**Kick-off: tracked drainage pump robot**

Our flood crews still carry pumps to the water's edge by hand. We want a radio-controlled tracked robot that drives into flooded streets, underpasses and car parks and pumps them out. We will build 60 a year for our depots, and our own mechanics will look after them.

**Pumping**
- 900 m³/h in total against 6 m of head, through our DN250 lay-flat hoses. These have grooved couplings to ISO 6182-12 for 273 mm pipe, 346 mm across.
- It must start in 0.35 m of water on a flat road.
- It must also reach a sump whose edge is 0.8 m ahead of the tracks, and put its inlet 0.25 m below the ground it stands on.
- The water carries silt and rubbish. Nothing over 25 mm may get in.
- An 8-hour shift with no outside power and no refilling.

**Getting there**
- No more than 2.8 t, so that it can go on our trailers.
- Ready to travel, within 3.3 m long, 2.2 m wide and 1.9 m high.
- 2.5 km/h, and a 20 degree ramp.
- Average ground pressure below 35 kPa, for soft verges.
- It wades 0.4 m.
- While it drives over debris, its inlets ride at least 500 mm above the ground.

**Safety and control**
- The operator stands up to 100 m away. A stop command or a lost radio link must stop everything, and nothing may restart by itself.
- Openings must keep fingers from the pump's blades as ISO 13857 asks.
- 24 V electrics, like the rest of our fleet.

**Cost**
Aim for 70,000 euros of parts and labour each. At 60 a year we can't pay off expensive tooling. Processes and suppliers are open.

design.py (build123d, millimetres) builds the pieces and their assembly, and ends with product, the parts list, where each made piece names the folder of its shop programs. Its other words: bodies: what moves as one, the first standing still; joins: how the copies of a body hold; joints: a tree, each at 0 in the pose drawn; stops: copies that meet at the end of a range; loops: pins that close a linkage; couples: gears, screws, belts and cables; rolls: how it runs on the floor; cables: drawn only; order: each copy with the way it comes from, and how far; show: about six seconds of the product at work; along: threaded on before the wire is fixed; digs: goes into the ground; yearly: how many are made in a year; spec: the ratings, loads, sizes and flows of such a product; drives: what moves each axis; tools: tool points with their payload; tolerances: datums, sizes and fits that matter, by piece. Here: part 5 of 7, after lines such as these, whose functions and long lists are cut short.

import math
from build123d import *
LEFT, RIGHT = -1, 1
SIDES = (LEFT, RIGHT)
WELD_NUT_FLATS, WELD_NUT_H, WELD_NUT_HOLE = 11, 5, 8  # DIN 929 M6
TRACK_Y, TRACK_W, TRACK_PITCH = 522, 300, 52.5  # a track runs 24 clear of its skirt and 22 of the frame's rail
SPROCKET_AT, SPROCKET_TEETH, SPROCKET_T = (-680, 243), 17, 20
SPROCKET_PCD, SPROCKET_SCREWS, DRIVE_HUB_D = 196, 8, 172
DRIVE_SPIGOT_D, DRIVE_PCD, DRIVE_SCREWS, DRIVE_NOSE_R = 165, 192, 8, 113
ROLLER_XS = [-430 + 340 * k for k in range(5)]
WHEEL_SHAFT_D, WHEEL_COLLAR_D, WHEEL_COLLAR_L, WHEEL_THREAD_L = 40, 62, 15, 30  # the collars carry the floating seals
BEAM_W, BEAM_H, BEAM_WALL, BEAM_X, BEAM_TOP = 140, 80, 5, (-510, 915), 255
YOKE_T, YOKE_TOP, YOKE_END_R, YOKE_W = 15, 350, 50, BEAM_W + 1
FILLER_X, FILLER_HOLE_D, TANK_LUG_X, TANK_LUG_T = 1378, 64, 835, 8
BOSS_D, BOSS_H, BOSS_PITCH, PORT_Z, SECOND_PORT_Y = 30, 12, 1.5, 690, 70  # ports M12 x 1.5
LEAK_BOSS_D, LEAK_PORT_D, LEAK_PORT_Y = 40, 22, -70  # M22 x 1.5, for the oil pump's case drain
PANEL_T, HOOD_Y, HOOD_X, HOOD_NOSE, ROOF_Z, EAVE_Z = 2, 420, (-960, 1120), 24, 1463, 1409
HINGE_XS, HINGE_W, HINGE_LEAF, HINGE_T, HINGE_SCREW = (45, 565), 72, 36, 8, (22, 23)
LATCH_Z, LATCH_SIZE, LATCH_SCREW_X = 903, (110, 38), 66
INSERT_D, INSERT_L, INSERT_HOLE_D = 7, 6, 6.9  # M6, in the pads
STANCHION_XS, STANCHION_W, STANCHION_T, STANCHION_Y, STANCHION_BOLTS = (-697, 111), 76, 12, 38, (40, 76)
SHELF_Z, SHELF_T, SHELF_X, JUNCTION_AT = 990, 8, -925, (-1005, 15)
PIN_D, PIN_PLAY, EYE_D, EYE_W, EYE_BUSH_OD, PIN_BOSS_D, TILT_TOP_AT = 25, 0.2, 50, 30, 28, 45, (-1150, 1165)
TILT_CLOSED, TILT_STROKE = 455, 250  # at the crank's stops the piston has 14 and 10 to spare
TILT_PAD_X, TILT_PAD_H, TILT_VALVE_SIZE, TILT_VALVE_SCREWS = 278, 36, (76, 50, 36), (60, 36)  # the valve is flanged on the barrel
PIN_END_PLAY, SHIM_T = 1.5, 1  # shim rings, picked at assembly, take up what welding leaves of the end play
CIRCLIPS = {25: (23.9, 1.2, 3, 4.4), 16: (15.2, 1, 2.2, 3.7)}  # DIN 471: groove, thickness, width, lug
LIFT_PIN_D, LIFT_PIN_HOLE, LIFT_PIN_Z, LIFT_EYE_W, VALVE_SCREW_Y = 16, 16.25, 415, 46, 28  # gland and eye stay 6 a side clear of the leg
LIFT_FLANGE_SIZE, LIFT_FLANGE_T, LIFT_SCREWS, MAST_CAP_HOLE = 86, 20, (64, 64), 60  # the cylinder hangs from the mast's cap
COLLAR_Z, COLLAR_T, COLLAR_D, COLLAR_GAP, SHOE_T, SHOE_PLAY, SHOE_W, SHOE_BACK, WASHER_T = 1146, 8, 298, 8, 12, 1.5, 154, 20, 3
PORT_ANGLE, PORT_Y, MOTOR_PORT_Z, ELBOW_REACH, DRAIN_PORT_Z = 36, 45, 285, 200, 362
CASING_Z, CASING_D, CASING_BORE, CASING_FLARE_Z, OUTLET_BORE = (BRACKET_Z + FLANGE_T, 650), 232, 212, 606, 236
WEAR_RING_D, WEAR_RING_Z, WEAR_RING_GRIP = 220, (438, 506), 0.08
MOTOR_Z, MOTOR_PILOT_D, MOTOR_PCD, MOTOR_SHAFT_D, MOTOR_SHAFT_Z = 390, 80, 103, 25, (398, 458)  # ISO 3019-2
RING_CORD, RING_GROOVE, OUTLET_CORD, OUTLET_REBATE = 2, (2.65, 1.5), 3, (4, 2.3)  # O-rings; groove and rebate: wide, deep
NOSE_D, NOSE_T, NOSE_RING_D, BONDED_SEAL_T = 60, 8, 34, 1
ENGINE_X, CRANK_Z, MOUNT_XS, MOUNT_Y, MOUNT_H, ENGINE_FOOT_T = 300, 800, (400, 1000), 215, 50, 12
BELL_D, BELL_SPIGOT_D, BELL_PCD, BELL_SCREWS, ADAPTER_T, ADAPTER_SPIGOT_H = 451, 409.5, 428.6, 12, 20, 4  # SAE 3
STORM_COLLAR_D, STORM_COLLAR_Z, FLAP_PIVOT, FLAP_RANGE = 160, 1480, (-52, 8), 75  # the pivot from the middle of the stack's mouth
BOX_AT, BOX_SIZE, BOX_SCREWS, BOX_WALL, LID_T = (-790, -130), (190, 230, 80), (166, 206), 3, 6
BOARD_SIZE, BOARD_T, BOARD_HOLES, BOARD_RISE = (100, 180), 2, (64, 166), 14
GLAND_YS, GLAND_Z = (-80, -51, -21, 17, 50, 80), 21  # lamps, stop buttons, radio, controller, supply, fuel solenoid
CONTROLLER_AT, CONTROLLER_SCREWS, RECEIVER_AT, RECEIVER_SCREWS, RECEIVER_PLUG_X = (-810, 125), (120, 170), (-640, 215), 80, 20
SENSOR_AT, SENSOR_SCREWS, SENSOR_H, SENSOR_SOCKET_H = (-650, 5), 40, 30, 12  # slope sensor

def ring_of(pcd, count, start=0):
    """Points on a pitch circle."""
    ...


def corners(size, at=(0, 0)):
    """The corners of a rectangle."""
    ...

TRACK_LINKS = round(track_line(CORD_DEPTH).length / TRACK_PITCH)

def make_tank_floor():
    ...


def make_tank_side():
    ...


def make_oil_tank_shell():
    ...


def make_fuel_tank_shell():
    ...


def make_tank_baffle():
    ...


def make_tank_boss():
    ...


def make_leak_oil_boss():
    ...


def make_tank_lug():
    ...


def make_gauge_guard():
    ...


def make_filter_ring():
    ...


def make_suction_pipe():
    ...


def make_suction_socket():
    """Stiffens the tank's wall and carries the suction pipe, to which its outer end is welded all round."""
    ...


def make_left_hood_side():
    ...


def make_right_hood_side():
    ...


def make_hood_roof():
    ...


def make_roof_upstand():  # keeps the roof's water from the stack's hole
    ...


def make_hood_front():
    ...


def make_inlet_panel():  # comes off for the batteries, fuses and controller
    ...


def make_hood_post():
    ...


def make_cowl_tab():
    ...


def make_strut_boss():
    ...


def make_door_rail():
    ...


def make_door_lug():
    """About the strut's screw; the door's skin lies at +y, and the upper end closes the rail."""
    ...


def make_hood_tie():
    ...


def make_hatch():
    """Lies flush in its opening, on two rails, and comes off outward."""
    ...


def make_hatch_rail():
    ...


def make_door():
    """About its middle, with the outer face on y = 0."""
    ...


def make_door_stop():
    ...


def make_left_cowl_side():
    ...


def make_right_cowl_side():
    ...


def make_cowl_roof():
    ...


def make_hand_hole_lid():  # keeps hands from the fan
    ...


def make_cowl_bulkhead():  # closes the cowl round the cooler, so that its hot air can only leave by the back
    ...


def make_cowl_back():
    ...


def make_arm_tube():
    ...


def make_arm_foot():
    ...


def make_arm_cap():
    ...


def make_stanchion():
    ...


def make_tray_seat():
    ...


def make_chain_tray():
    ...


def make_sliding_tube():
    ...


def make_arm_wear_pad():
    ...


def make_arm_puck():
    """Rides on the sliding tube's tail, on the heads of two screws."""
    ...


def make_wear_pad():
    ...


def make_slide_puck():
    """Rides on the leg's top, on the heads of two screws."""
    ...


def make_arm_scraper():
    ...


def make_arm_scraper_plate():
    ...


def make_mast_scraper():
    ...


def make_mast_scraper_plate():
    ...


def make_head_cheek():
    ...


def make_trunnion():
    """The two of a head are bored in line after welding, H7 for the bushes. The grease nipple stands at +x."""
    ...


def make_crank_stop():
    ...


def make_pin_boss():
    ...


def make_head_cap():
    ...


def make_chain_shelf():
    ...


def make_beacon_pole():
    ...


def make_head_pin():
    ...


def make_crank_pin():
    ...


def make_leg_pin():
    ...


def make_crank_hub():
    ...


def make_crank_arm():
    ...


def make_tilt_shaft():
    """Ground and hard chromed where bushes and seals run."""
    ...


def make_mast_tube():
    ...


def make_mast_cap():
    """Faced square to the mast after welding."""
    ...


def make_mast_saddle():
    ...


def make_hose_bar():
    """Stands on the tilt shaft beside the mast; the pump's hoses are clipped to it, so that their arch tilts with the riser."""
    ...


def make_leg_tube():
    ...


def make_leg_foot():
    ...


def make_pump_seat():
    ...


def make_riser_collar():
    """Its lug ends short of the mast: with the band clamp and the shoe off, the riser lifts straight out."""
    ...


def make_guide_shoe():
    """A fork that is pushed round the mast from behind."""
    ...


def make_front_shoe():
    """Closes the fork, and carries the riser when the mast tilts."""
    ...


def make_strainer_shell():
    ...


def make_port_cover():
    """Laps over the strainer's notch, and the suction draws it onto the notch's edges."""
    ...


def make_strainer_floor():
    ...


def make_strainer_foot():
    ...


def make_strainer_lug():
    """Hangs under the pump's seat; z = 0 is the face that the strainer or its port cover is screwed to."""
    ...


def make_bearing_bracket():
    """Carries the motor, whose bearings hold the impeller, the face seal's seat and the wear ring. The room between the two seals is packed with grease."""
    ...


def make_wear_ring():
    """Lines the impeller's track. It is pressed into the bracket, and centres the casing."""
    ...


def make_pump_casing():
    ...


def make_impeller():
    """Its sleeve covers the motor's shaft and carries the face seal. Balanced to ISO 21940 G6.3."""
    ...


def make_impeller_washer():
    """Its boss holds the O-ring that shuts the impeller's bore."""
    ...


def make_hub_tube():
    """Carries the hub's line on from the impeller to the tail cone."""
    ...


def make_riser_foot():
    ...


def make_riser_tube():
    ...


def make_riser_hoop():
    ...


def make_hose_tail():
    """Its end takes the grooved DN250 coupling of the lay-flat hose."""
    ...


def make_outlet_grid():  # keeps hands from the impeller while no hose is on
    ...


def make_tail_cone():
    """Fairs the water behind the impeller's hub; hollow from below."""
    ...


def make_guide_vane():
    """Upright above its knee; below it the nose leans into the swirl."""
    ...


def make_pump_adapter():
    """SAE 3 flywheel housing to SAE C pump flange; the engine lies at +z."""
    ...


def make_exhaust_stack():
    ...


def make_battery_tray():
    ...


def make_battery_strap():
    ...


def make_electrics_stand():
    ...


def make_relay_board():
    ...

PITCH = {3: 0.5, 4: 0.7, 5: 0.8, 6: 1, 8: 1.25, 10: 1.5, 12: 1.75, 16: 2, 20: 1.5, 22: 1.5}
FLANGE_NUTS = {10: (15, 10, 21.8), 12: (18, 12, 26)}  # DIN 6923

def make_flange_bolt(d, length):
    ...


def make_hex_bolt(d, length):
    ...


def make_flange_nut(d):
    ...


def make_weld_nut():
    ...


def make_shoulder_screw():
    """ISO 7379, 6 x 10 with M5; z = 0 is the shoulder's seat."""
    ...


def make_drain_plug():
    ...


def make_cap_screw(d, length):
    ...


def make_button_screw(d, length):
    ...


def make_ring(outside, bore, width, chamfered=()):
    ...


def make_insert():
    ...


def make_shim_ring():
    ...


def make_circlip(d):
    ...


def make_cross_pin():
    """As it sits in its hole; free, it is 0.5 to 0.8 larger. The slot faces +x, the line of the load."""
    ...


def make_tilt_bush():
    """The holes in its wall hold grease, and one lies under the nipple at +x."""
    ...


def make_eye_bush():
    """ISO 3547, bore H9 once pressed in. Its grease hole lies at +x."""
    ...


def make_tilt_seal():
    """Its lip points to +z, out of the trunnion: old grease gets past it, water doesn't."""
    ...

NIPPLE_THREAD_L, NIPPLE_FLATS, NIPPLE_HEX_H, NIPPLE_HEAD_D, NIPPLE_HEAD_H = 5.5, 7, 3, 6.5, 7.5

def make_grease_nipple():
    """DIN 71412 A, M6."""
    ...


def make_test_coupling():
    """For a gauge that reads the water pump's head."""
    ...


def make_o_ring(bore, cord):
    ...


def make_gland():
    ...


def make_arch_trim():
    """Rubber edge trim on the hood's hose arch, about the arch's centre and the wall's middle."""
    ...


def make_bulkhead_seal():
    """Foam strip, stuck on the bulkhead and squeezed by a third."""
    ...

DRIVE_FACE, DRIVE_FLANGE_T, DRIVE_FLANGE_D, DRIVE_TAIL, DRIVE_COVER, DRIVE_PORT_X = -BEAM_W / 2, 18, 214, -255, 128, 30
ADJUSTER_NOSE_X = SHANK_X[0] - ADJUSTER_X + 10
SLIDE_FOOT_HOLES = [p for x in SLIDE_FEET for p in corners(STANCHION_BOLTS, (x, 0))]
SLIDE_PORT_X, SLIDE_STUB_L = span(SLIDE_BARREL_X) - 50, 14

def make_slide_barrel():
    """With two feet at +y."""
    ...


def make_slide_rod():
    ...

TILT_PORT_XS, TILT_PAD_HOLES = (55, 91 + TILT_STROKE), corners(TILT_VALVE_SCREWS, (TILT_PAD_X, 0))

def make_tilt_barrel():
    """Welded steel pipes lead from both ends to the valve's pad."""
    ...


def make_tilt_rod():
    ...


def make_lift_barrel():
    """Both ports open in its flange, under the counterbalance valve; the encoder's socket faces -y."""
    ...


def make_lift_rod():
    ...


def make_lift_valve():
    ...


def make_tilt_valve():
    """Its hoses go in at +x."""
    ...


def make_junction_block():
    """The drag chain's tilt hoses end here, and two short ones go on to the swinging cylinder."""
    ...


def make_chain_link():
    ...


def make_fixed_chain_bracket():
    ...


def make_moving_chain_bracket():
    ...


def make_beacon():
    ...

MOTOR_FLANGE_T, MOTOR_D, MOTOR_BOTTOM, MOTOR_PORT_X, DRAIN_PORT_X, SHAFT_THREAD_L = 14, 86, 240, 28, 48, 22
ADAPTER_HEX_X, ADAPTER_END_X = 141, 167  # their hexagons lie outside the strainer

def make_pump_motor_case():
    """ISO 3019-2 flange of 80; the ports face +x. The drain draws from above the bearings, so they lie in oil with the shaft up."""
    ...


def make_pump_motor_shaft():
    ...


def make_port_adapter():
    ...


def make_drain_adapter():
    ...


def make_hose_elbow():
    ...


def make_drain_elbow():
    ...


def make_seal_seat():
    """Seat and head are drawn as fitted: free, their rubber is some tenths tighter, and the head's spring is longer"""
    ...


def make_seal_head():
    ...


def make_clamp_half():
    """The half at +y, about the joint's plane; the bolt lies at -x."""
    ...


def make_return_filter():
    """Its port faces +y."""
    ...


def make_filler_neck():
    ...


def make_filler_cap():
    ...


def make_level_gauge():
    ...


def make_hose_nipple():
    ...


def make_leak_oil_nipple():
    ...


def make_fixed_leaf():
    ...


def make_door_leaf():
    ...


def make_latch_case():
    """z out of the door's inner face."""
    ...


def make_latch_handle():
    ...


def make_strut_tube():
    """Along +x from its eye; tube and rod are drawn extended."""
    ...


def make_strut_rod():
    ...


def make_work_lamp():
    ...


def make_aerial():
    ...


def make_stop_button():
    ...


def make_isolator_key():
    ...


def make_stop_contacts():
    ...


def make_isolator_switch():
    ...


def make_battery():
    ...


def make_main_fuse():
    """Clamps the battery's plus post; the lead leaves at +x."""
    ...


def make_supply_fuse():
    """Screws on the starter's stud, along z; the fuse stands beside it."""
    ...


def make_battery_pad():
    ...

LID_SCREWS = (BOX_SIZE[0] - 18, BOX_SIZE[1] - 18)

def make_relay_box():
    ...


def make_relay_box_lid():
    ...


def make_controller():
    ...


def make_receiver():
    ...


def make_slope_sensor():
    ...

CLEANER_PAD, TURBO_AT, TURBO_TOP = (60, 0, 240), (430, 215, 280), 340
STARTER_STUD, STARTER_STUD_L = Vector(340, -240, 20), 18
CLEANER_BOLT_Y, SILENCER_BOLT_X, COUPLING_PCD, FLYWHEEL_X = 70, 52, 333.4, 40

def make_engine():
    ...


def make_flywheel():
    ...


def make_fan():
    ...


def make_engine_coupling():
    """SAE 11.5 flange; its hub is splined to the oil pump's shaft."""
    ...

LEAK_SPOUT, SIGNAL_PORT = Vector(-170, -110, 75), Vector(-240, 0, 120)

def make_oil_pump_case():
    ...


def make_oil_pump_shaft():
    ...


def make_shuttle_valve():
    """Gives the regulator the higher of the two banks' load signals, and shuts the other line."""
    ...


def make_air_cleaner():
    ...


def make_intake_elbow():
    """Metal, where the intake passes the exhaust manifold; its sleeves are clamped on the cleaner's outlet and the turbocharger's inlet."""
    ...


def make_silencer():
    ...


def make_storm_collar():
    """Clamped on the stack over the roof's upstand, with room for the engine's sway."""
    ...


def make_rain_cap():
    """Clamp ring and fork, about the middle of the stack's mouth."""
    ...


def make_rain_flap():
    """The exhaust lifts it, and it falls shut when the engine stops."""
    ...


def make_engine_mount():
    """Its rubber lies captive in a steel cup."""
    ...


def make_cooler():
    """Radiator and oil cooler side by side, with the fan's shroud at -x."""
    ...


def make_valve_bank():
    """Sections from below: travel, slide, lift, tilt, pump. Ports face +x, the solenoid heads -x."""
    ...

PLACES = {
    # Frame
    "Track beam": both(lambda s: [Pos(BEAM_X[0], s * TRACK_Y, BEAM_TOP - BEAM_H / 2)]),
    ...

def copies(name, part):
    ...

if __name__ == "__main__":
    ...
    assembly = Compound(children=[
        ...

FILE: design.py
        *copies("Yoke bolt", make_cap_screw(12, 200)),  # Yoke bolt
        *copies("Engine mount", make_engine_mount()),  # Engine mount
        *copies("Mount nut", make_flange_nut(12)),  # Mount nut
        *copies("Engine nut", make_flange_nut(12)),  # Engine nut
        *copies("Diesel engine", make_engine()),  # Diesel engine
        *copies("Flywheel", make_flywheel()),  # Flywheel
        *copies("Cooling fan", make_fan()),  # Cooling fan
        *copies("Engine coupling", make_engine_coupling()),  # Engine coupling
        *copies("Coupling screw", make_cap_screw(10, 25)),  # Coupling screw
        *copies("Pump adapter", make_pump_adapter()),  # Pump adapter
        *copies("Adapter screw", make_cap_screw(10, 30)),  # Adapter screw
        *copies("Oil pump case", make_oil_pump_case()),  # Oil pump case
        *copies("Oil pump shaft", make_oil_pump_shaft()),  # Oil pump shaft
        *copies("Oil pump screw", make_flange_bolt(12, 35)),  # Oil pump screw
        *copies("Shuttle valve", make_shuttle_valve()),  # Shuttle valve
        *copies("Air cleaner", make_air_cleaner()),  # Air cleaner
        *copies("Intake elbow", make_intake_elbow()),  # Intake elbow
        *copies("Cleaner bolt", make_flange_bolt(10, 25)),  # Cleaner bolt
        *copies("Silencer", make_silencer()),  # Silencer
        *copies("Silencer bolt", make_hex_bolt(10, 25)),  # Silencer bolt
        *copies("Exhaust stack", make_exhaust_stack()),  # Exhaust stack
        *copies("Storm collar", make_storm_collar()),  # Storm collar
        *copies("Rain cap", make_rain_cap()),  # Rain cap
        *copies("Rain flap", make_rain_flap()),  # Rain flap
        *copies("Cooler", make_cooler()),  # Cooler
        *copies("Cooler bolt", make_flange_bolt(10, 25)),  # Cooler bolt
        *copies("Cooler nut", make_flange_nut(10)),  # Cooler nut
        *copies("Valve bank", make_valve_bank()),  # Valve bank
        *copies("Valve bolt", make_flange_bolt(8, 25)),  # Valve bolt
        *copies("Battery tray", make_battery_tray()),  # Battery tray
        *copies("Battery", make_battery()),  # Battery
        *copies("Battery pad", make_battery_pad()),  # Battery pad
        *copies("Battery strap", make_battery_strap()),  # Battery strap
        *copies("Battery bolt", make_flange_bolt(8, 20)),  # Battery bolt
        *copies("Main fuse", make_main_fuse()),  # Main fuse
        *copies("Supply fuse", make_supply_fuse()),  # Supply fuse
        *copies("Electrics stand", make_electrics_stand()),  # Electrics stand
        *copies("Stand bolt", make_flange_bolt(8, 16)),  # Stand bolt
        *copies("Stand screw", make_flange_bolt(6, 12)),  # Stand screw
        *copies("Relay box", make_relay_box()),  # Relay box
        *copies("Relay board", make_relay_board()),  # Relay board
        *copies("Board screw", make_cap_screw(3, 8)),  # Board screw
        *copies("Cable gland", make_gland()),  # Cable gland
        *copies("Relay box lid", make_relay_box_lid()),  # Relay box lid
        *copies("Lid screw", make_cap_screw(6, 16)),  # Lid screw
        *copies("Controller", make_controller()),  # Controller
        *copies("Radio receiver", make_receiver()),  # Radio receiver
        *copies("Slope sensor", make_slope_sensor()),  # Slope sensor
        *copies("Tank floor", make_tank_floor()),  # Tank floor
        *copies("Oil tank shell", make_oil_tank_shell()),  # Oil tank shell
        *copies("Fuel tank shell", make_fuel_tank_shell()),  # Fuel tank shell
        *copies("Tank side", make_tank_side()),  # Tank side
        *copies("Tank baffle", make_tank_baffle()),  # Tank baffle
        *copies("Tank lug", make_tank_lug()),  # Tank lug
        *copies("Gauge guard", make_gauge_guard()),  # Gauge guard
        *copies("Gauge boss", make_tank_boss()),  # Gauge boss
        *copies("Level gauge", make_level_gauge()),  # Level gauge
        *copies("Gauge bolt", make_flange_bolt(12, 30)),  # Gauge bolt
        *copies("Drain boss", make_tank_boss()),  # Drain boss
        *copies("Drain plug", make_drain_plug()),  # Drain plug
        *copies("Port boss", make_tank_boss()),  # Port boss
        *copies("Hose nipple", make_hose_nipple()),  # Hose nipple
        *copies("Leak oil boss", make_leak_oil_boss()),  # Leak oil boss
        *copies("Leak oil nipple", make_leak_oil_nipple()),  # Leak oil nipple
        *copies("Filler neck", make_filler_neck()),  # Filler neck
        *copies("Filler cap", make_filler_cap()),  # Filler cap
        *copies("Suction pipe", make_suction_pipe()),  # Suction pipe
        *copies("Suction socket", make_suction_socket()),  # Suction socket
        *copies("Filter ring", make_filter_ring()),  # Filter ring
        *copies("Return filter", make_return_filter()),  # Return filter
        *copies("Filter screw", make_cap_screw(8, 20)),  # Filter screw
        *copies("Tank bolt", make_flange_bolt(10, 25)),  # Tank bolt
        *copies("Tank nut", make_flange_nut(10)),  # Tank nut
        *copies("Left hood side", make_left_hood_side()),  # Left hood side
        *copies("Right hood side", make_right_hood_side()),  # Right hood side
        *copies("Hood roof", make_hood_roof()),  # Hood roof
        *copies("Roof upstand", make_roof_upstand()),  # Roof upstand
        *copies("Hood front", make_hood_front()),  # Hood front
        *copies("Panel nut", make_weld_nut()),  # Panel nut
        *copies("Inlet panel", make_inlet_panel()),  # Inlet panel
        *copies("Panel screw, thread lock", make_button_screw(6, 10)),  # Panel screw, thread lock
        *copies("Hood post", make_hood_post()),  # Hood post
        *copies("Cowl tab", make_cowl_tab()),  # Cowl tab
        *copies("Hood tie", make_hood_tie()),  # Hood tie
        *copies("Arch trim", make_arch_trim()),  # Arch trim
        *copies("Hood bolt", make_flange_bolt(8, 16)),  # Hood bolt
        *copies("Hatch", make_hatch()),  # Hatch
        *copies("Hatch rail", make_hatch_rail()),  # Hatch rail
        *copies("Hatch screw", make_flange_bolt(6, 12)),  # Hatch screw
        *copies("Hatch nut", make_weld_nut()),  # Hatch nut
        *copies("Door stop", make_door_stop()),  # Door stop
        *copies("Door", make_door()),  # Door
        *copies("Door rail", make_door_rail()),  # Door rail
        *copies("Door lug", make_door_lug()),  # Door lug
        *copies("Strut boss", make_strut_boss()),  # Strut boss
        *copies("Gas strut tube", make_strut_tube()),  # Gas strut tube
        *copies("Gas strut rod", make_strut_rod()),  # Gas strut rod
        *copies("Strut screw, thread lock", make_shoulder_screw()),  # Strut screw, thread lock
        *copies("Hinge fixed leaf", make_fixed_leaf()),  # Hinge fixed leaf
        *copies("Hinge door leaf", make_door_leaf()),  # Hinge door leaf
        *copies("Hinge screw, thread lock", make_button_screw(6, 8)),  # Hinge screw, thread lock
        *copies("Door screw, thread lock", make_button_screw(6, 8)),  # Door screw, thread lock
        *copies("Latch case", make_latch_case()),  # Latch case
        *copies("Latch handle", make_latch_handle()),  # Latch handle
        *copies("Latch screw, thread lock", make_button_screw(6, 10)),  # Latch screw, thread lock
        *copies("Work lamp", make_work_lamp()),  # Work lamp
        *copies("Lamp nut", make_flange_nut(12)),  # Lamp nut
        *copies("Aerial", make_aerial()),  # Aerial
        *copies("Aerial nut", make_flange_nut(12)),  # Aerial nut
        *copies("Left cowl side", make_left_cowl_side()),  # Left cowl side
        *copies("Right cowl side", make_right_cowl_side()),  # Right cowl side
        *copies("Cowl roof", make_cowl_roof()),  # Cowl roof
        *copies("Hand hole nut", make_weld_nut()),  # Hand hole nut
        *copies("Hand hole lid", make_hand_hole_lid()),  # Hand hole lid
        *copies("Hand hole screw", make_flange_bolt(6, 12)),  # Hand hole screw
        *copies("Cowl back", make_cowl_back()),  # Cowl back
        *copies("Cowl bulkhead", make_cowl_bulkhead()),  # Cowl bulkhead
        *copies("Bulkhead seal", make_bulkhead_seal()),  # Bulkhead seal
        *copies("Cowl screw, thread lock", make_button_screw(6, 10)),  # Cowl screw, thread lock
        *copies("Cleat screw, thread lock", make_button_screw(6, 12)),  # Cleat screw, thread lock
        *copies("Emergency stop button", make_stop_button()),  # Emergency stop button
        *copies("Emergency stop contacts", make_stop_contacts()),  # Emergency stop contacts
        *copies("Isolator key", make_isolator_key()),  # Isolator key
        *copies("Isolator switch", make_isolator_switch()),  # Isolator switch
        *copies("Arm tube", make_arm_tube()),  # Arm tube
        *copies("Arm foot", make_arm_foot()),  # Arm foot
        *copies("Arm cap", make_arm_cap()),  # Arm cap
        *copies("Arm bolt", make_flange_bolt(12, 30)),  # Arm bolt
        *copies("Arm nut", make_flange_nut(12)),  # Arm nut
        *copies("Stanchion", make_stanchion()),  # Stanchion
        *copies("Tray seat", make_tray_seat()),  # Tray seat
        *copies("Chain tray", make_chain_tray()),  # Chain tray
        *copies("Fixed chain bracket", make_fixed_chain_bracket()),  # Fixed chain bracket
        *copies("Drag chain link", make_chain_link()),  # Drag chain link
        *copies("Moving chain bracket", make_moving_chain_bracket()),  # Moving chain bracket
        *copies("Tray screw, thread lock", make_button_screw(6, 12)),  # Tray screw, thread lock
        *copies("Chain screw, thread lock", make_button_screw(6, 12)),  # Chain screw, thread lock
        *copies("Slide cylinder barrel", make_slide_barrel()),  # Slide cylinder barrel
        *copies("Slide cylinder rod", make_slide_rod()),  # Slide cylinder rod
        *copies("Cylinder bolt", make_flange_bolt(12, 30)),  # Cylinder bolt
        *copies("Cylinder hose end", make_hose_nipple()),  # Cylinder hose end
        *copies("Arm wear pad", make_arm_wear_pad()),  # Arm wear pad
        *copies("Arm pad insert", make_insert()),  # Arm pad insert

        *copies("Arm pad screw, thread lock", make_button_screw(6, 12)),  # Arm pad screw, thread lock
        *copies("Arm scraper", make_arm_scraper()),  # Arm scraper
        *copies("Arm scraper plate", make_arm_scraper_plate()),  # Arm scraper plate
        *copies("Arm scraper screw", make_cap_screw(4, 16)),  # Arm scraper screw
        *copies("Sliding tube", make_sliding_tube()),  # Sliding tube
        *copies("Arm puck", make_arm_puck()),  # Arm puck
        *copies("Puck screw, thread lock", make_cap_screw(6, 10)),  # Puck screw, thread lock
        *copies("Head cheek", make_head_cheek()),  # Head cheek
        *copies("Trunnion", make_trunnion()),  # Trunnion
        *copies("Tilt bush", make_tilt_bush()),  # Tilt bush
        *copies("Tilt seal", make_tilt_seal()),  # Tilt seal
        *copies("Trunnion nipple", make_grease_nipple()),  # Trunnion nipple
        *copies("Crank stop", make_crank_stop()),  # Crank stop
        *copies("Pin boss", make_pin_boss()),  # Pin boss
        *copies("Head pin", make_head_pin()),  # Head pin
        *copies("Head shim", make_shim_ring()),  # Head shim
        *copies("Head circlip", make_circlip(25)),  # Head circlip
        *copies("Head cap", make_head_cap()),  # Head cap
        *copies("Chain shelf", make_chain_shelf()),  # Chain shelf
        *copies("Beacon pole", make_beacon_pole()),  # Beacon pole
        *copies("Beacon", make_beacon()),  # Beacon
        *copies("Junction block", make_junction_block()),  # Junction block
        *copies("Junction screw", make_button_screw(6, 20)),  # Junction screw
        *copies("Tilt valve", make_tilt_valve()),  # Tilt valve
        *copies("Tilt valve screw", make_cap_screw(6, 45)),  # Tilt valve screw
        *copies("Tilt cylinder barrel", make_tilt_barrel()),  # Tilt cylinder barrel
        *copies("Tilt cylinder rod", make_tilt_rod()),  # Tilt cylinder rod
        *copies("Eye bush", make_eye_bush()),  # Eye bush
        *copies("Eye nipple", make_grease_nipple()),  # Eye nipple
        *copies("Crank hub", make_crank_hub()),  # Crank hub
        *copies("Crank arm", make_crank_arm()),  # Crank arm
        *copies("Crank pin", make_crank_pin()),  # Crank pin
        *copies("Crank shim", make_shim_ring()),  # Crank shim
        *copies("Crank circlip", make_circlip(25)),  # Crank circlip
        *copies("Cross pin", make_cross_pin()),  # Cross pin
        *copies("Tilt shaft", make_tilt_shaft()),  # Tilt shaft
        *copies("Mast saddle", make_mast_saddle()),  # Mast saddle
        *copies("Hose bar", make_hose_bar()),  # Hose bar
        *copies("Mast tube", make_mast_tube()),  # Mast tube
        *copies("Mast cap", make_mast_cap()),  # Mast cap
        *copies("Mast wear pad", make_wear_pad()),  # Mast wear pad
        *copies("Mast pad insert", make_insert()),  # Mast pad insert
        *copies("Mast pad screw, thread lock", make_button_screw(6, 12)),  # Mast pad screw, thread lock
        *copies("Mast scraper", make_mast_scraper()),  # Mast scraper
        *copies("Mast scraper plate", make_mast_scraper_plate()),  # Mast scraper plate
        *copies("Mast scraper screw", make_cap_screw(4, 16)),  # Mast scraper screw
        *copies("Lift cylinder barrel", make_lift_barrel()),  # Lift cylinder barrel
        *copies("Lift cylinder rod", make_lift_rod()),  # Lift cylinder rod
        *copies("Lift cylinder screw", make_cap_screw(8, 30)),  # Lift cylinder screw
        *copies("Lift valve", make_lift_valve()),  # Lift valve
        *copies("Lift valve screw", make_cap_screw(6, 20)),  # Lift valve screw
        *copies("Leg tube", make_leg_tube()),  # Leg tube
        *copies("Leg foot", make_leg_foot()),  # Leg foot
        *copies("Leg puck", make_slide_puck()),  # Leg puck
        *copies("Leg puck screw, thread lock", make_cap_screw(6, 10)),  # Leg puck screw, thread lock
        *copies("Leg pin", make_leg_pin()),  # Leg pin
        *copies("Leg circlip", make_circlip(16)),  # Leg circlip
        *copies("Pump seat", make_pump_seat()),  # Pump seat
        *copies("Strainer lug", make_strainer_lug()),  # Strainer lug
        *copies("Strainer shell", make_strainer_shell()),  # Strainer shell
        *copies("Strainer floor", make_strainer_floor()),  # Strainer floor
        *copies("Strainer foot", make_strainer_foot()),  # Strainer foot
        *copies("Port cover", make_port_cover()),  # Port cover
        *copies("Strainer screw", make_button_screw(6, 12)),  # Strainer screw
        *copies("Bearing bracket", make_bearing_bracket()),  # Bearing bracket
        *copies("Wear ring", make_wear_ring()),  # Wear ring
        *copies("Pump casing", make_pump_casing()),  # Pump casing
        *copies("Casing screw", make_cap_screw(8, 40)),  # Casing screw
        *copies("Test coupling", make_test_coupling()),  # Test coupling
        *copies("Pump motor case", make_pump_motor_case()),  # Pump motor case
        *copies("Pump motor shaft", make_pump_motor_shaft()),  # Pump motor shaft
        *copies("Motor screw", make_cap_screw(8, 30)),  # Motor screw
        *copies("Port adapter", make_port_adapter()),  # Port adapter
        *copies("Drain adapter", make_drain_adapter()),  # Drain adapter
        *copies("Hose elbow", make_hose_elbow()),  # Hose elbow
        *copies("Drain elbow", make_drain_elbow()),  # Drain elbow
        *copies("Motor O-ring", make_o_ring(MOTOR_PILOT_D, RING_CORD)),  # Motor O-ring
        *copies("Casing O-ring", make_o_ring(WEAR_RING_D, RING_CORD)),  # Casing O-ring
        *copies("Outlet O-ring", make_o_ring(OUTLET_BORE + 2, OUTLET_CORD)),  # Outlet O-ring
        *copies("Nose O-ring", make_o_ring(NOSE_RING_D, RING_CORD)),  # Nose O-ring
        *copies("Face seal seat", make_seal_seat()),  # Face seal seat
        *copies("Face seal head", make_seal_head()),  # Face seal head
        *copies("Impeller", make_impeller()),  # Impeller
        *copies("Impeller washer", make_impeller_washer()),  # Impeller washer
        *copies("Bonded seal", make_ring(14, 8.7, BONDED_SEAL_T)),  # Bonded seal
        *copies("Impeller bolt", make_cap_screw(8, 70)),  # Impeller bolt
        *copies("Riser foot", make_riser_foot()),  # Riser foot
        *copies("Guide vane", make_guide_vane()),  # Guide vane
        *copies("Tail cone", make_tail_cone()),  # Tail cone
        *copies("Hub tube", make_hub_tube()),  # Hub tube
        *copies("Riser tube", make_riser_tube()),  # Riser tube
        *copies("Riser hoop", make_riser_hoop()),  # Riser hoop
        *copies("Hose tail", make_hose_tail()),  # Hose tail
        *copies("Outlet grid", make_outlet_grid()),  # Outlet grid
        *copies("Riser collar", make_riser_collar()),  # Riser collar
        *copies("Guide shoe", make_guide_shoe()),  # Guide shoe
        *copies("Front shoe", make_front_shoe()),  # Front shoe
        *copies("Shoe washer", make_ring(17, 6.4, WASHER_T)),  # Shoe washer
        *copies("Shoe screw", make_cap_screw(6, 25)),  # Shoe screw
        *copies("Band clamp", make_clamp_half()),  # Band clamp
    ])


# The product

GREY, DARK_GREY, ORANGE, BLACK = "#727884 paint", "#4b505a paint", "#f8701c paint", "#2a2a2c paint"
ZINC, BRIGHT, BRUSHED = "zinc steel", "stainless steel", "#a5a39e steel"
S235, S355, DC01, C45, ALLOY = "mild steel S235", "structural steel S355", "steel DC01", "steel C45", "alloy steel 42CrMo4"
STAINLESS, A356, ACETAL, NBR = "stainless steel 304", "aluminium A356", "acetal (POM)", "rubber NBR"
TRAVEL_DRIVE = "hydraulic travel drive, 1400 N m at the hub: piston motor 20 cm3, planetary gearbox 37:1, spring brake, speed encoder"
SLIDE_CYLINDER = "hydraulic cylinder 50/30 x 800, foot mounted, spherical rod eye, 180 bar, with counterbalance valves in its base (pilot ratio 4.5:1, relieving at 100 bar) and position encoder"
TILT_CYLINDER = "hydraulic cylinder 50/30 x 250, eye ends bored 28 H7, 180 bar, with piped valve pad and position encoder"
LIFT_CYLINDER = "hydraulic cylinder 32/20 x 500, base flange with both ports, rod eye for a 16 mm pin, 180 bar, with position encoder"
PUMP_MOTOR = "hydraulic axial piston motor 28 cm3, 280 bar, 23 kW, flange ISO 3019-2 80, keyed shaft 25, fan-drive type for shaft-up mounting: taper roller bearings for 5 kN of thrust, shaft seal for 6 bar"
DIESEL = "diesel engine, four cylinders, 3.9 l, turbocharged, 75 kW at 2200 rpm, SAE 3, 24 V starter and alternator"
OIL_PUMP = "load-sensing axial piston pump 71 cm3, 280 bar, SAE C"
DRAG_CHAIN = "drag chain 125 x 39 inside, pitch 56, R100, 22 links, with end brackets and strain relief"
ENCLOSURE = "die-cast enclosure 190 x 230 x 80, IP67, with vent"
LATCH = "panel latch 110 x 38 with quarter-turn handle that locks as it shuts and opens by key, adjustable cam and detents"
STRUT = "gas strut 6/15 with eyes and a damped end stop, 365 long, 150 stroke, 300 N"
RAIN_CAP = "exhaust rain cap for a 76 mm pipe, with clamp ring and counterweighted flap, stainless"
ROLLER = "track roller 130 x 140 for a 300 x 52.5 rubber track, oil-filled, bronze bushes and floating metal face seals, shaft tapped M12"
IDLER = "track idler 246 x 141 for a 300 x 52.5 rubber track, oil-filled, bronze bushes and floating metal face seals, shaft tapped M16"


def made(folder, material, finish):
    return {"folder": folder, "material": material, "finish": finish}


def unit(name, material, finish, grams, threads=()):
    return {"bought": name, "material": material, "finish": finish, "grams": grams, **({"threads": list(threads)} if threads else {})}


def thread(d, start, end, male=False, pitch=None):
    return {"male": male, "d": d, "pitch": pitch or PITCH[d], "from": list(start), "to": list(end)}


def tapped(d, points, start, end):
    return [thread(d, (x, y, start), (x, y, end)) for x, y in points]


def shaft_threads(width, d):
    return [thread(d, (0, 0, s * width / 2), (0, 0, s * (width / 2 - WHEEL_THREAD_L))) for s in SIDES]


def screw(name, stainless=False):
    return {"bought": name, **({"material": "stainless steel A2", "finish": BRIGHT} if stainless else {"finish": ZINC})}


def flange_bolt(d, length):
    grams = round(0.0062 * d * d * (length + 2.4 * d), 1)
    return unit(f"hex flange bolt M{d} x {length}, class 8.8, zinc plated, DIN 6921", "steel, class 8.8", ZINC, grams, [thread(d, (0, 0, -1), (0, 0, -length), male=True)])


def flange_nut(d):
    return unit(f"serrated flange nut M{d}, class 8, zinc plated, DIN 6923", "steel, class 8", ZINC, round(0.013 * d**3, 1), [thread(d, (0, 0, 0), (0, 0, FLANGE_NUTS[d][1]))])


def weld_nut(finish):
    return unit("hexagon weld nut M6, DIN 929", S235, finish, 2.7, [thread(6, (0, 0, -0.8), (0, 0, WELD_NUT_H))])


def shim_ring():
    return unit(f"shim ring 25 x 35 x {SHIM_T}, steel, DIN 988", "steel strip, cold rolled", "steel", 3.7)


def insert():
    return {"bought": f"INSERT M6x{INSERT_L}", "material": "brass", "finish": "brass"}


def grease_nipple():
    return unit("grease nipple M6, DIN 71412 A, straight", ZINC, ZINC, 3.1, [thread(6, (0, 0, 0), (0, 0, -NIPPLE_THREAD_L), male=True)])


def port_stud(length, d=12):
    return [thread(d, (0, 0, 0), (0, 0, -length), male=True, pitch=BOSS_PITCH)]


def adapter_threads(port_x, stud, cone, pitch):
    end = ADAPTER_END_X - port_x
    return [thread(stud, (0, 0, 0), (0, 0, -11), male=True, pitch=pitch), thread(cone, (0, 0, end), (0, 0, end - 14), male=True, pitch=pitch)]


def circlip(d):
    groove, t = CIRCLIPS[d][:2]
    return unit(f"shaft circlip DIN 471 {d} x {t}, groove {groove} x {t + 0.1:.1f}", "spring steel", "blackened spring steel", round(0.06 * d * t, 1))


ENGINE_THREADS = [*(thread(10, (0, y, z), (20, y, z)) for y, z in ring_of(BELL_PCD, BELL_SCREWS, 15)),
                  *tapped(10, [(CLEANER_PAD[0], s * CLEANER_BOLT_Y) for s in SIDES], CLEANER_PAD[2], CLEANER_PAD[2] - 20),
                  *tapped(10, [(TURBO_AT[0] + s * SILENCER_BOLT_X, TURBO_AT[1]) for s in SIDES], TURBO_TOP, TURBO_TOP - 20),
                  thread(8, STARTER_STUD, STARTER_STUD - (0, STARTER_STUD_L, 0), male=True)]
BOX_THREADS = [*tapped(3, corners(BOARD_HOLES), BOARD_RISE, BOARD_RISE - 9), *tapped(6, corners(BOX_SCREWS), 0, 14), *tapped(6, corners(LID_SCREWS), BOX_SIZE[2], BOX_SIZE[2] - 14),
               *(thread(20, (BOX_SIZE[0] / 2, y, GLAND_Z), (BOX_SIZE[0] / 2 - BOX_WALL, y, GLAND_Z)) for y in GLAND_YS)]
MOTOR_THREADS = [*(thread(27, (MOTOR_PORT_X, s * PORT_Y, MOTOR_PORT_Z), (MOTOR_PORT_X - 18, s * PORT_Y, MOTOR_PORT_Z), pitch=2) for s in SIDES),
                 thread(12, (DRAIN_PORT_X, 0, DRAIN_PORT_Z), (DRAIN_PORT_X - 12, 0, DRAIN_PORT_Z), pitch=BOSS_PITCH)]

PIECES = {
    "Track beam": made("track_beam", S355, GREY),
    "Outer side plate": made("outer_side_plate", S355, GREY),
    "Inner side plate": made("inner_side_plate", S355, GREY),
    "Drive rib": made("drive_rib", S355, GREY),
    "Yoke guide": made("yoke_guide", S355, GREY),
    "Yoke keeper": made("yoke_keeper", S355, GREY),
    "Abutment": made("abutment", S355, GREY),
    "Cross beam": made("cross_beam", S355, GREY),
    "Frame rail": made("frame_rail", S355, GREY),
    "Bumper": made("bumper", S355, GREY),
    "Tow eye": made("tow_eye", S355, GREY),
    "Deck bearer": made("deck_bearer", S355, GREY),
    "Engine bearer": made("engine_bearer", S355, GREY),
    "Deck": made("deck", S235, GREY),
    "Nut plate": made("nut_plate", S235, GREY),
    "Nut bar": made("nut_bar", S235, GREY),
    "Cowl cleat": made("cowl_cleat", S235, GREY),
    "Skirt": made("skirt", S235, GREY),
    "Cleat nut": weld_nut(GREY),
    "Deck trim": unit("clip-on edge trim for 5 mm plate, EPDM, 490 long", "rubber EPDM", "black rubber", 45),
    "Mudguard": made("mudguard", S235, BLACK),
    "Skirt bolt": {**flange_bolt(10, 20), "finish": GREY},
    "Wear strip": made("wear_strip", S355, GREY),
    "Wear strip bolt": {**flange_bolt(8, 16), "finish": GREY},
    "Belly nut plate": made("nut_plate", S235, GREY),
    "Belly guard": made("belly_guard", S355, GREY),
    "Belly bolt": flange_bolt(8, 12),
    "Track": unit(f"rubber track {TRACK_W} x {TRACK_PITCH} x {TRACK_LINKS}, steel cords and cores", "rubber", "#2b2a2a rubber", 88000),
    "Travel drive case": unit(TRAVEL_DRIVE, "ductile iron", GREY, 21000, tapped(12, ring_of(DRIVE_PCD, DRIVE_SCREWS, 22.5), DRIVE_FACE, DRIVE_FACE + DRIVE_FLANGE_T)),
    "Drive screw": screw("ISO4762 M12x30"),
    "Travel drive hub": unit(TRAVEL_DRIVE, "steel", GREY, 19000, tapped(10, ring_of(SPROCKET_PCD, SPROCKET_SCREWS), -SPROCKET_T / 2, -SPROCKET_T / 2 - DRIVE_FLANGE_T)),
    "Sprocket": made("sprocket", "wear steel 450 HB", BLACK),
    "Sprocket screw": screw("ISO4762 M10x35"),
    "Roller": unit(ROLLER, "steel, induction hardened", BLACK, 4900),
    "Roller shaft": unit(ROLLER, "steel", BLACK, 1700, shaft_threads(BEAM_W, 12)),
    "Roller bolt": {**flange_bolt(12, 30), "finish": GREY},
    "Idler": unit(IDLER, "cast steel, induction hardened", BLACK, 9500),
    "Idler shaft": unit(IDLER, "steel", BLACK, 1700, shaft_threads(YOKE_W, 16)),
    "Idler bolt": {**flange_bolt(16, 35), "finish": GREY},
    "Yoke shank": made("yoke_shank", S355, GREY),
    "Yoke bridge": made("yoke_bridge", S355, GREY),
    "Yoke arm": made("yoke_arm", S355, GREY),
    "Track adjuster": unit("track adjuster: grease cylinder with recoil spring preloaded to 25 kN", "steel", BLACK, 5500, [thread(12, (ADJUSTER_NOSE_X, 0, 0), (ADJUSTER_NOSE_X - 26, 0, 0))]),
    "Adjuster bolt": flange_bolt(12, 25),
    "Yoke bolt": screw("ISO4762 M12x200"),
    "Engine mount": unit("captive engine mount 84 x 50 M12, two studs, 150 kg, snubbed to 3 mm each way", "steel and rubber", "black rubber", 850, [thread(12, (0, 0, 0), (0, 0, -25), male=True), thread(12, (0, 0, MOUNT_H), (0, 0, MOUNT_H + 30), male=True)]),
    "Mount nut": flange_nut(12),
    "Engine nut": flange_nut(12),
    "Diesel engine": unit(DIESEL, "cast iron", "#39424c paint", 325000, ENGINE_THREADS),
    "Flywheel": unit(DIESEL, "cast iron", "steel", 42000, [thread(10, (FLYWHEEL_X, y, z), (FLYWHEEL_X + 20, y, z)) for y, z in ring_of(COUPLING_PCD, 8)]),
    "Cooling fan": unit(DIESEL, "PA6-GF30", "black plastic", 2200),
    "Engine coupling": unit("flexible flywheel coupling SAE 11.5, splined hub SAE C, 500 N m", "steel and PA6", "black plastic", 4200),
    "Coupling screw": screw("ISO4762 M10x25"),
    "Pump adapter": made("pump_adapter", S235, BLACK),
    "Adapter screw": screw("ISO4762 M10x30"),
    "Oil pump case": unit(OIL_PUMP, "cast iron", "#27507a paint", 46000, [thread(12, SIGNAL_PORT, SIGNAL_PORT + (12, 0, 0), pitch=BOSS_PITCH)]),
    "Oil pump shaft": unit(OIL_PUMP, "steel", "steel", 4000),
    "Oil pump screw": flange_bolt(12, 35),
    "Shuttle valve": unit("ball shuttle valve for load-sensing lines, 350 bar, outlet stud M12 x 1.5 with sealing ring", "steel", ZINC, 290, port_stud(10)),
    "Air cleaner": unit("dry air cleaner 8 inch, with bracket", "PP", "black plastic", 4500),
    "Intake elbow": unit("intake elbow 64 x 1.5, 90 degrees, aluminium, with silicone sleeves and stainless clips", "aluminium", "aluminium", 380),
    "Cleaner bolt": flange_bolt(10, 25),
    "Silencer": unit("exhaust silencer 140 x 380, flanged inlet", "stainless steel 304", BRIGHT, 7500),
    "Silencer bolt": screw("ISO4017 M10x25", stainless=True),
    "Exhaust stack": made("exhaust_stack", STAINLESS, BRIGHT),
    "Storm collar": unit(f"storm collar {STORM_COLLAR_D} mm with band clamp, for a 76 mm pipe, stainless", STAINLESS, BRIGHT, 250),
    "Rain cap": unit(RAIN_CAP, STAINLESS, BRIGHT, 125),
    "Rain flap": unit(RAIN_CAP, STAINLESS, BRIGHT, 100),
    "Cooler": unit("radiator and 20 kW oil cooler with fan shroud", "aluminium", BLACK, 42000),
    "Cooler bolt": flange_bolt(10, 25),
    "Cooler nut": flange_nut(10),
    "Valve bank": unit("load-sensing proportional valve bank, five sections with pressure limiters, 24 V, 120 l/min, 280 bar", "cast iron", "#4a4d52 paint", 27000),
    "Valve bolt": flange_bolt(8, 25),
    "Battery tray": made("battery_tray", S235, BLACK),
    "Battery": unit("starter battery 12 V 100 Ah", "PP", "black plastic", 26000),
    "Battery pad": unit("self-adhesive rubber strip 40 x 4, EPDM, 320 long", "rubber EPDM", "black rubber", 60),
    "Battery strap": made("battery_strap", S235, BLACK),
    "Battery bolt": flange_bolt(8, 20),
    "Main fuse": unit("battery post clamp with 250 A fuse, 58 V, covered", "tinned copper and PA6", "red plastic", 160),
    "Supply fuse": unit("stud-mounted fuse holder M8 with 30 A fuse, 58 V, covered", "tinned copper and PA6", "red plastic", 70, [thread(8, (0, 0, 0), (0, 0, 10))]),
    "Electrics stand": made("electrics_stand", S235, GREY),
    "Stand bolt": flange_bolt(8, 16),
    "Stand screw": flange_bolt(6, 12),
    "Relay box": unit(ENCLOSURE, "aluminium", "light grey paint", 1300, BOX_THREADS),
    "Relay board": made("relay_board", "FR4", "green"),
    "Board screw": screw("ISO4762 M3x8"),
    "Cable gland": unit("cable gland M20 x 1.5, cable 7 to 13 mm, nylon, IP68", "PA6", "light grey", 15, [thread(20, (0, 0, 0), (0, 0, -8), male=True)]),
    "Relay box lid": unit("lid with gasket for die-cast enclosure 190 x 230, IP67", "aluminium", "light grey paint", 500),
    "Lid screw": screw("ISO4762 M6x16"),
    "Controller": unit("mobile machine controller, 24 V, CAN, 24 proportional outputs, IP67", "aluminium", "aluminium", 1300, tapped(6, corners(CONTROLLER_SCREWS), 0, 14)),
    "Radio receiver": unit("radio remote control receiver, 24 V, CAN, 150 m, with a start output and two stop relays that open on stop or loss of the link", "PA6", "yellow plastic", 450, tapped(6, [(0, s * RECEIVER_SCREWS / 2) for s in SIDES], 0, 14)),
    "Slope sensor": unit("two-axis slope sensor, 24 V, CAN, IP67, tapped M6 from below", "aluminium", "aluminium", 200, tapped(6, [(0, s * SENSOR_SCREWS / 2) for s in SIDES], 0, 14)),
    "Tank floor": made("tank_floor", S235, GREY),
    "Oil tank shell": made("oil_tank_shell", S235, GREY),
    "Fuel tank shell": made("fuel_tank_shell", S235, GREY),
    "Tank side": made("tank_side", S235, GREY),
    "Tank baffle": made("tank_baffle", S235, GREY),
    "Tank lug": made("tank_lug", S235, GREY),
    "Gauge guard": made("gauge_guard", S235, DARK_GREY),
    "Gauge boss": made("tank_boss", S235, GREY),
    "Level gauge": unit("sight level gauge, 380 centres, M12", "PC", "#d9d6cc plastic", 300),
    "Gauge bolt": {**flange_bolt(12, 30), "bought": "banjo bolt M12 x 1.5 x 30 with sealing rings, stainless", "material": "stainless steel A2", "threads": port_stud(30)},
    "Drain boss": made("tank_boss", S235, GREY),
    "Drain plug": unit("screw plug DIN910 M12x1.5 with copper ring", "steel", ZINC, 21, port_stud(10.5)),
    "Port boss": made("tank_boss", S235, GREY),
    "Hose nipple": unit("crimped hose end DN8, stud M12 x 1.5 with sealing ring", "steel", ZINC, 110, port_stud(10)),
    "Leak oil boss": made("leak_oil_boss", S235, GREY),
    "Leak oil nipple": unit("crimped hose end DN16, stud M22 x 1.5 with sealing ring", "steel", ZINC, 240, port_stud(10, LEAK_PORT_D)),
    "Filler neck": unit("weld-on filler neck M64 x 2", "mild steel S235", GREY, 160, [thread(FILLER_HOLE_D, (0, 0, 24), (0, 0, 4), pitch=2)]),
    "Filler cap": unit("vented filler cap M64 x 2", "aluminium", "#55595e paint", 220, [thread(FILLER_HOLE_D, (0, 0, 24), (0, 0, 10), male=True, pitch=2)]),
    "Suction pipe": made("suction_pipe", S235, "#aab0b8 paint"),
    "Suction socket": made("suction_socket", S235, GREY),
    "Filter ring": made("filter_ring", S235, GREY),
    "Return filter": unit("tank-top return filter, 250 l/min, 10 micron, with gasket", "aluminium", "#e3ddd2 paint", 3800),
    "Filter screw": screw("ISO4762 M8x20"),
    "Tank bolt": flange_bolt(10, 25),
    "Tank nut": flange_nut(10),
    "Left hood side": made("left_hood_side", DC01, ORANGE),
    "Right hood side": made("right_hood_side", DC01, ORANGE),
    "Hood roof": made("hood_roof", DC01, ORANGE),
    "Roof upstand": made("roof_upstand", S235, ORANGE),
    "Hood front": made("hood_front", DC01, ORANGE),
    "Panel nut": weld_nut(ORANGE),
    "Inlet panel": made("inlet_panel", DC01, ORANGE),
    "Panel screw, thread lock": screw("ISO7380 M6x10"),
    "Hood post": made("hood_post", S235, ORANGE),
    "Cowl tab": made("cowl_tab", S235, ORANGE),
    "Hood tie": made("hood_tie", S235, ORANGE),
    "Arch trim": unit("clip-on edge trim for 2 mm sheet, EPDM, 725 long", "rubber EPDM", "black rubber", 45),
    "Hood bolt": flange_bolt(8, 16),
    "Hatch": made("hatch", DC01, ORANGE),
    "Hatch rail": made("hatch_rail", S235, ORANGE),
    "Hatch screw": {**flange_bolt(6, 12), "finish": ORANGE},
    "Hatch nut": weld_nut(ORANGE),
    "Door stop": made("door_stop", S235, ORANGE),
    "Door": made("door", DC01, ORANGE),
    "Door rail": made("door_rail", S235, ORANGE),
    "Door lug": made("door_lug", S235, ORANGE),
    "Strut boss": made("strut_boss", S355, ORANGE),
    "Gas strut tube": unit(STRUT, S235, "black paint", 90),
    "Gas strut rod": unit(STRUT, "steel C35", "chrome", 47),
    "Strut screw, thread lock": unit("shoulder screw 6 x 10, M5, ISO 7379, 12.9", "steel, class 12.9", ZINC, 6, [thread(5, (0, 0, 0), (0, 0, -9.5), male=True)]),
    "Hinge fixed leaf": unit("cabinet hinge 72 x 72, die-cast, tapped M6 from behind", "zinc", "#8c8a88 steel", 120, tapped(6, [(s * HINGE_SCREW[0], HINGE_SCREW[1]) for s in SIDES], 0, HINGE_T - 1)),
    "Hinge door leaf": unit("cabinet hinge 72 x 72, die-cast, tapped M6 from behind", "zinc", "#8c8a88 steel", 120, tapped(6, [(s * HINGE_SCREW[0], -HINGE_SCREW[1]) for s in SIDES], 0, HINGE_T - 1)),
    "Hinge screw, thread lock": screw("ISO7380 M6x8"),
    "Door screw, thread lock": screw("ISO7380 M6x8"),
    "Latch case": unit(LATCH, "zinc", "chrome", 260, tapped(6, [(s * LATCH_SCREW_X, 0) for s in SIDES], 0, -9)),
    "Latch handle": unit(LATCH, "zinc", "#55595e paint", 120),
    "Latch screw, thread lock": screw("ISO7380 M6x10"),
    "Work lamp": unit("LED work lamp 110 mm, 24 V 12 W, hollow stud M12", "aluminium", "#e8e8e0 plastic", 420, [thread(12, (0, 0, 0), (0, 0, -20), male=True)]),
    "Lamp nut": flange_nut(12),
    "Aerial": unit("stub aerial 433 MHz, hollow stud M12", "ASA", "#d9a06a plastic", 90, [thread(12, (0, 0, 0), (0, 0, -20), male=True)]),
    "Aerial nut": flange_nut(12),
    "Left cowl side": made("left_cowl_side", DC01, GREY),
    "Right cowl side": made("right_cowl_side", DC01, GREY),
    "Cowl roof": made("cowl_roof", DC01, GREY),
    "Hand hole nut": weld_nut(GREY),
    "Hand hole lid": made("hand_hole_lid", DC01, GREY),
    "Hand hole screw": flange_bolt(6, 12),
    "Cowl back": made("cowl_back", DC01, GREY),
    "Cowl bulkhead": made("cowl_bulkhead", DC01, GREY),
    "Bulkhead seal": unit("self-adhesive foam strip 20 x 9, closed-cell EPDM, 2230 long", "foam", "black rubber", 55),
    "Cowl screw, thread lock": screw("ISO7380 M6x10"),
    "Cleat screw, thread lock": screw("ISO7380 M6x12"),
    "Emergency stop button": unit("emergency stop button 22 mm, 40 mm head, twist release", "PA6", "red plastic", 28, [thread(22, (0, 0, 0), (0, 0, -13), male=True)]),
    "Emergency stop contacts": unit("contact block 2 NC with fixing ring M22, 10 A", "PA6", "grey plastic", 32, [thread(22, (0, 0, -PANEL_T), (0, 0, -15))]),
    "Isolator key": unit("rotary key with collar M22 for a battery isolator", "PA6", "black plastic", 60, [thread(22, (0, 0, 0), (0, 0, -13), male=True)]),
    "Isolator switch": unit("battery isolator switch 24 V 300 A", "PA6", "black plastic", 260, [thread(22, (0, 0, -PANEL_T), (0, 0, -15))]),
    "Arm tube": made("arm_tube", S355, ORANGE),
    "Arm foot": made("arm_foot", S355, ORANGE),
    "Arm cap": made("arm_cap", S355, ORANGE),
    "Arm bolt": flange_bolt(12, 30),
    "Arm nut": flange_nut(12),
    "Stanchion": made("stanchion", S355, ORANGE),
    "Tray seat": made("tray_seat", S355, ORANGE),
    "Chain tray": made("chain_tray", STAINLESS, BRIGHT),
    "Fixed chain bracket": unit(DRAG_CHAIN, "PA6-GF30", "#23261f plastic", 56),
    "Drag chain link": unit(DRAG_CHAIN, "PA6-GF30", "#23261f plastic", 92),
    "Moving chain bracket": unit(DRAG_CHAIN, "PA6-GF30", "#23261f plastic", 72),
    "Tray screw, thread lock": screw("ISO7380 M6x12"),
    "Chain screw, thread lock": screw("ISO7380 M6x12"),
    "Slide cylinder barrel": unit(SLIDE_CYLINDER, "steel", ORANGE, 11500, [*(thread(12, (x, STANCHION_Y, z), (x, 14, z)) for x, z in SLIDE_FOOT_HOLES), thread(12, (-SLIDE_STUB_L, 0, 0), (-2, 0, 0), pitch=BOSS_PITCH)]),
    "Slide cylinder rod": unit(SLIDE_CYLINDER, "steel, hard chromed", "chrome", 8000),
    "Cylinder bolt": flange_bolt(12, 30),
    "Cylinder hose end": unit("crimped hose end DN8, stud M12 x 1.5 with sealing ring", "steel", ZINC, 110, port_stud(10)),
    "Arm wear pad": made("arm_wear_pad", ACETAL, "white plastic"),
    "Arm pad insert": insert(),
    "Arm pad screw, thread lock": screw("ISO7380 M6x12"),
    "Arm scraper": made("arm_scraper", NBR, "black rubber"),
    "Arm scraper plate": made("arm_scraper_plate", STAINLESS, BRIGHT),
    "Arm scraper screw": screw("ISO4762 M4x16", stainless=True),
    "Sliding tube": made("sliding_tube", S355, ORANGE),
    "Arm puck": made("arm_puck", ACETAL, "white plastic"),
    "Puck screw, thread lock": screw("ISO4762 M6x10", stainless=True),
    "Head cheek": made("head_cheek", S355, ORANGE),
    "Trunnion": made("trunnion", S355, ORANGE),
    "Tilt bush": unit("wrapped bronze bush 60 x 65 x 40, CuSn8, with grease holes, ISO 3547", "phosphor bronze", "bronze", 165),
    "Tilt seal": unit("rotary shaft seal 60 x 80 x 8, type A, nbr, stainless spring", NBR, "black rubber", 38.7),
    "Trunnion nipple": grease_nipple(),
    "Crank stop": made("crank_stop", S355, ORANGE),
    "Pin boss": made("pin_boss", S355, ORANGE),
    "Head pin": made("head_pin", ALLOY, "chrome"),
    "Head shim": shim_ring(),
    "Head circlip": circlip(25),
    "Head cap": made("head_cap", S235, ORANGE),
    "Chain shelf": made("chain_shelf", S235, ORANGE),
    "Beacon pole": made("beacon_pole", S235, ORANGE),
    "Beacon": unit("LED beacon 24 V 6 W, stud M10", "PC", "#f7d417 plastic", 260, [thread(10, (0, 0, 0), (0, 0, -15), male=True)]),
    "Junction block": unit("two-line hose junction block G 3/8 with test point, 250 bar", "steel", ORANGE, 1400, tapped(6, [(0, s * JUNCTION_AT[1]) for s in SIDES], 0, -14)),
    "Junction screw": screw("ISO7380 M6x20"),
    "Tilt valve": unit("double counterbalance valve, flange mounted with O-rings, G 3/8, 40 l/min, pilot ratio 4.5:1, relieving at 170 bar", "steel", ORANGE, 1000),
    "Tilt valve screw": screw("ISO4762 M6x45"),
    "Tilt cylinder barrel": unit(TILT_CYLINDER, "steel", ORANGE, 4650, [*tapped(6, TILT_PAD_HOLES, TILT_PAD_H, TILT_PAD_H - 11), *tapped(6, [(0, 0)], -EYE_D / 2, -EYE_BUSH_OD / 2)]),
    "Tilt cylinder rod": unit(TILT_CYLINDER, "steel, hard chromed", "chrome", 2960, tapped(6, [(TILT_CLOSED, 0)], -EYE_D / 2, -EYE_BUSH_OD / 2)),
    "Eye bush": unit("wrapped bronze bush 25 x 28 x 30, CuSn8, with grease hole and pockets, ISO 3547", "phosphor bronze", "bronze", 31),
    "Eye nipple": grease_nipple(),
    "Crank hub": made("crank_hub", S355, ORANGE),
    "Crank arm": made("crank_arm", S355, ORANGE),
    "Crank pin": made("crank_pin", ALLOY, "chrome"),
    "Crank shim": shim_ring(),
    "Crank circlip": circlip(25),
    "Cross pin": unit("slotted spring pin ISO 8752 20 x 90, heavy duty, 280 kN", "spring steel", "zinc flake steel", 135),
    "Tilt shaft": made("tilt_shaft", ALLOY, ORANGE),
    "Mast saddle": made("mast_saddle", S355, ORANGE),
    "Hose bar": made("hose_bar", S355, ORANGE),
    "Mast tube": made("mast_tube", S355, ORANGE),
    "Mast cap": made("mast_cap", S355, ORANGE),
    "Mast wear pad": made("wear_pad", ACETAL, "white plastic"),
    "Mast pad insert": insert(),
    "Mast pad screw, thread lock": screw("ISO7380 M6x12"),
    "Mast scraper": made("mast_scraper", NBR, "black rubber"),
    "Mast scraper plate": made("mast_scraper_plate", STAINLESS, BRIGHT),
    "Mast scraper screw": screw("ISO4762 M4x16", stainless=True),
    "Lift cylinder barrel": unit(LIFT_CYLINDER, "steel", ORANGE, 4600, [thread(6, (-LIFT_FLANGE_T, s * VALVE_SCREW_Y, 0), (14 - LIFT_FLANGE_T, s * VALVE_SCREW_Y, 0)) for s in SIDES]),
    "Lift cylinder rod": unit(LIFT_CYLINDER, "steel, hard chromed", "chrome", 1700),
    "Lift cylinder screw": screw("ISO4762 M8x30", stainless=True),
    "Lift valve": unit("double counterbalance valve, flange mounted with O-rings, G 1/4, 20 l/min, pilot ratio 4.5:1, relieving at 110 bar", "aluminium", "#27468c paint", 450),
    "Lift valve screw": screw("ISO4762 M6x20", stainless=True),
    "Leg tube": made("leg_tube", S355, ORANGE),
    "Leg foot": made("leg_foot", S355, ORANGE),
    "Leg puck": made("slide_puck", ACETAL, "white plastic"),
    "Leg puck screw, thread lock": screw("ISO4762 M6x10", stainless=True),
    "Leg pin": made("leg_pin", ALLOY, ZINC),
    "Leg circlip": circlip(16),
    "Pump seat": made("pump_seat", S355, ORANGE),
    "Strainer lug": made("strainer_lug", S235, ORANGE),
    "Strainer shell": made("strainer_shell", S235, ORANGE),
    "Strainer floor": made("strainer_floor", S235, ORANGE),
    "Strainer foot": made("strainer_foot", S235, ORANGE),
    "Port cover": made("port_cover", S235, ORANGE),
    "Strainer screw": screw("ISO7380 M6x12", stainless=True),
    "Bearing bracket": made("bearing_bracket", A356, "#c9cac6 paint"),
    "Wear ring": made("wear_ring", STAINLESS, BRIGHT),
    "Pump casing": made("pump_casing", A356, "#9b9c98 paint"),
    "Casing screw": screw("ISO4762 M8x40", stainless=True),
    "Test coupling": unit("test coupling with cap, taper stud M10 x 1, stainless", "stainless steel A2", BRIGHT, 65, [thread(10, (0, 0, 0), (0, 0, -8), male=True, pitch=1)]),
    "Pump motor case": unit(PUMP_MOTOR, "cast iron", BLACK, 8500, MOTOR_THREADS),
    "Pump motor shaft": unit(PUMP_MOTOR, "steel", "steel", 1500, [thread(8, (0, 0, MOTOR_SHAFT_Z[1]), (0, 0, MOTOR_SHAFT_Z[1] - SHAFT_THREAD_L))]),
    "Motor screw": screw("ISO4762 M8x30", stainless=True),
    "Port adapter": unit("long straight stud coupling M27 x 2 with seal, to 20S cone M30 x 2", "steel", ZINC, 620, adapter_threads(MOTOR_PORT_X, 27, 30, 2)),
    "Drain adapter": unit("long straight stud coupling M12 x 1.5 with seal, to 10L cone M16 x 1.5", "steel", ZINC, 170, adapter_threads(DRAIN_PORT_X, 12, 16, BOSS_PITCH)),
    "Hose elbow": unit("crimped hose end DN19, 90 degrees, with swivel nut M30 x 2", "steel", ZINC, 620, [thread(30, (0, 0, 0), (0, 0, -11), pitch=2)]),
    "Drain elbow": unit("crimped hose end DN8, 90 degrees, with swivel nut M16 x 1.5", "steel", ZINC, 160, [thread(16, (0, 0, 0), (0, 0, -11), pitch=BOSS_PITCH)]),
    "Motor O-ring": {"bought": "ORING 80x2", "material": "rubber NBR"},
    "Casing O-ring": {"bought": "ORING 220x2", "material": "rubber NBR"},
    "Outlet O-ring": {"bought": "ORING 238x3", "material": "rubber NBR"},
    "Nose O-ring": {"bought": "ORING 34x2", "material": "rubber NBR"},
    "Face seal seat": unit("mechanical seal seat 40 x 58 x 9, silicon carbide in an NBR cup", "silicon carbide", "black", 35),
    "Face seal head": unit("mechanical seal head 40 mm, silicon carbide face, NBR bellows and spring", "stainless steel", "steel", 110),
    "Impeller": made("impeller", "stainless steel 316", BRIGHT),
    "Impeller washer": made("impeller_washer", STAINLESS, BRIGHT),
    "Bonded seal": unit("bonded sealing washer M8, 8.7 x 14 x 1, stainless with NBR lip", "stainless steel A2", BRIGHT, 0.7),
    "Impeller bolt": screw("ISO4762 M8x70", stainless=True),
    "Riser foot": made("riser_foot", STAINLESS, BRUSHED),
    "Guide vane": made("guide_vane", STAINLESS, BRUSHED),
    "Tail cone": made("tail_cone", STAINLESS, BRUSHED),
    "Hub tube": made("hub_tube", STAINLESS, BRUSHED),
    "Riser tube": made("riser_tube", STAINLESS, BRUSHED),
    "Riser hoop": made("riser_hoop", STAINLESS, BRUSHED),
    "Hose tail": made("hose_tail", STAINLESS, BRUSHED),
    "Outlet grid": made("outlet_grid", STAINLESS, BRUSHED),

    "Riser collar": made("riser_collar", STAINLESS, BRUSHED),
    "Guide shoe": made("guide_shoe", ACETAL, "#f2671c plastic"),
    "Front shoe": made("front_shoe", ACETAL, "#f2671c plastic"),
    "Shoe washer": unit("heavy washer DIN 7349 M6, 6.4 x 17 x 3", "stainless steel A2", BRIGHT, 4.6),
    "Shoe screw": screw("ISO4762 M6x25", stainless=True),
    "Band clamp": unit("V-band clamp 284 mm in two halves with T-bolt, stainless", "stainless steel 304", BRIGHT, 290),
}


def every(*names):
    """The names of all copies of these pieces."""
    return [f"{name}-{k + 1}" for name in names for k in range(len(PLACES[name]))]


def of(s, *names):
    """The names of the copies on one side."""
    return [copy for name in names for copy in every(name)[(s + 1) // 2 * len(PLACES[name]) // 2:][:len(PLACES[name]) // 2]]


def one(s, name, k=0):
    return of(s, name)[k]


def joined(kind, these, those):
    """Each of these to each of those."""
    return [[a, b, kind] for a in these for b in those]


def paired(kind, these, those):
    return [[a, b, kind] for a, b in zip(these, those)]


def put(what, way=None, travel=0, **more):
    return {"put": what, **({"from": list(way), "travel": travel} if way is not None else {}), **more}


def along(what, *moves, **more):
    """Put in by several straight moves, given from its place outward."""
    return {"put": what, "path": [list(move) for move in moves], **more}


def each(what, way, travel):
    return [put([copy], way, travel) for copy in what]


def group(name, steps, way, travel, **more):
    return [{"group": name, "steps": steps}, put(["@" + name], way, travel, **more)]


SIDE_NAME = {LEFT: "left", RIGHT: "right"}
WHEEL_NAMES = [*(f"roller {k + 1}" for k in range(len(ROLLER_XS))), "carrier roller", "idler"]
PUMP_FOOT = ["Leg tube", "Leg foot", "Leg pin", "Leg circlip", "Lift cylinder rod", "Pump seat", "Strainer lug", "Strainer shell", "Strainer floor", "Strainer foot", "Port cover", "Strainer screw", "Bearing bracket", "Wear ring",
             "Pump casing", "Casing screw", "Test coupling", "Pump motor case", "Motor screw", "Port adapter", "Drain adapter", "Hose elbow", "Drain elbow", "Motor O-ring", "Casing O-ring", "Face seal seat"]
ROTOR = ["Pump motor shaft", "Face seal head", "Impeller", "Nose O-ring", "Impeller washer", "Bonded seal", "Impeller bolt"]
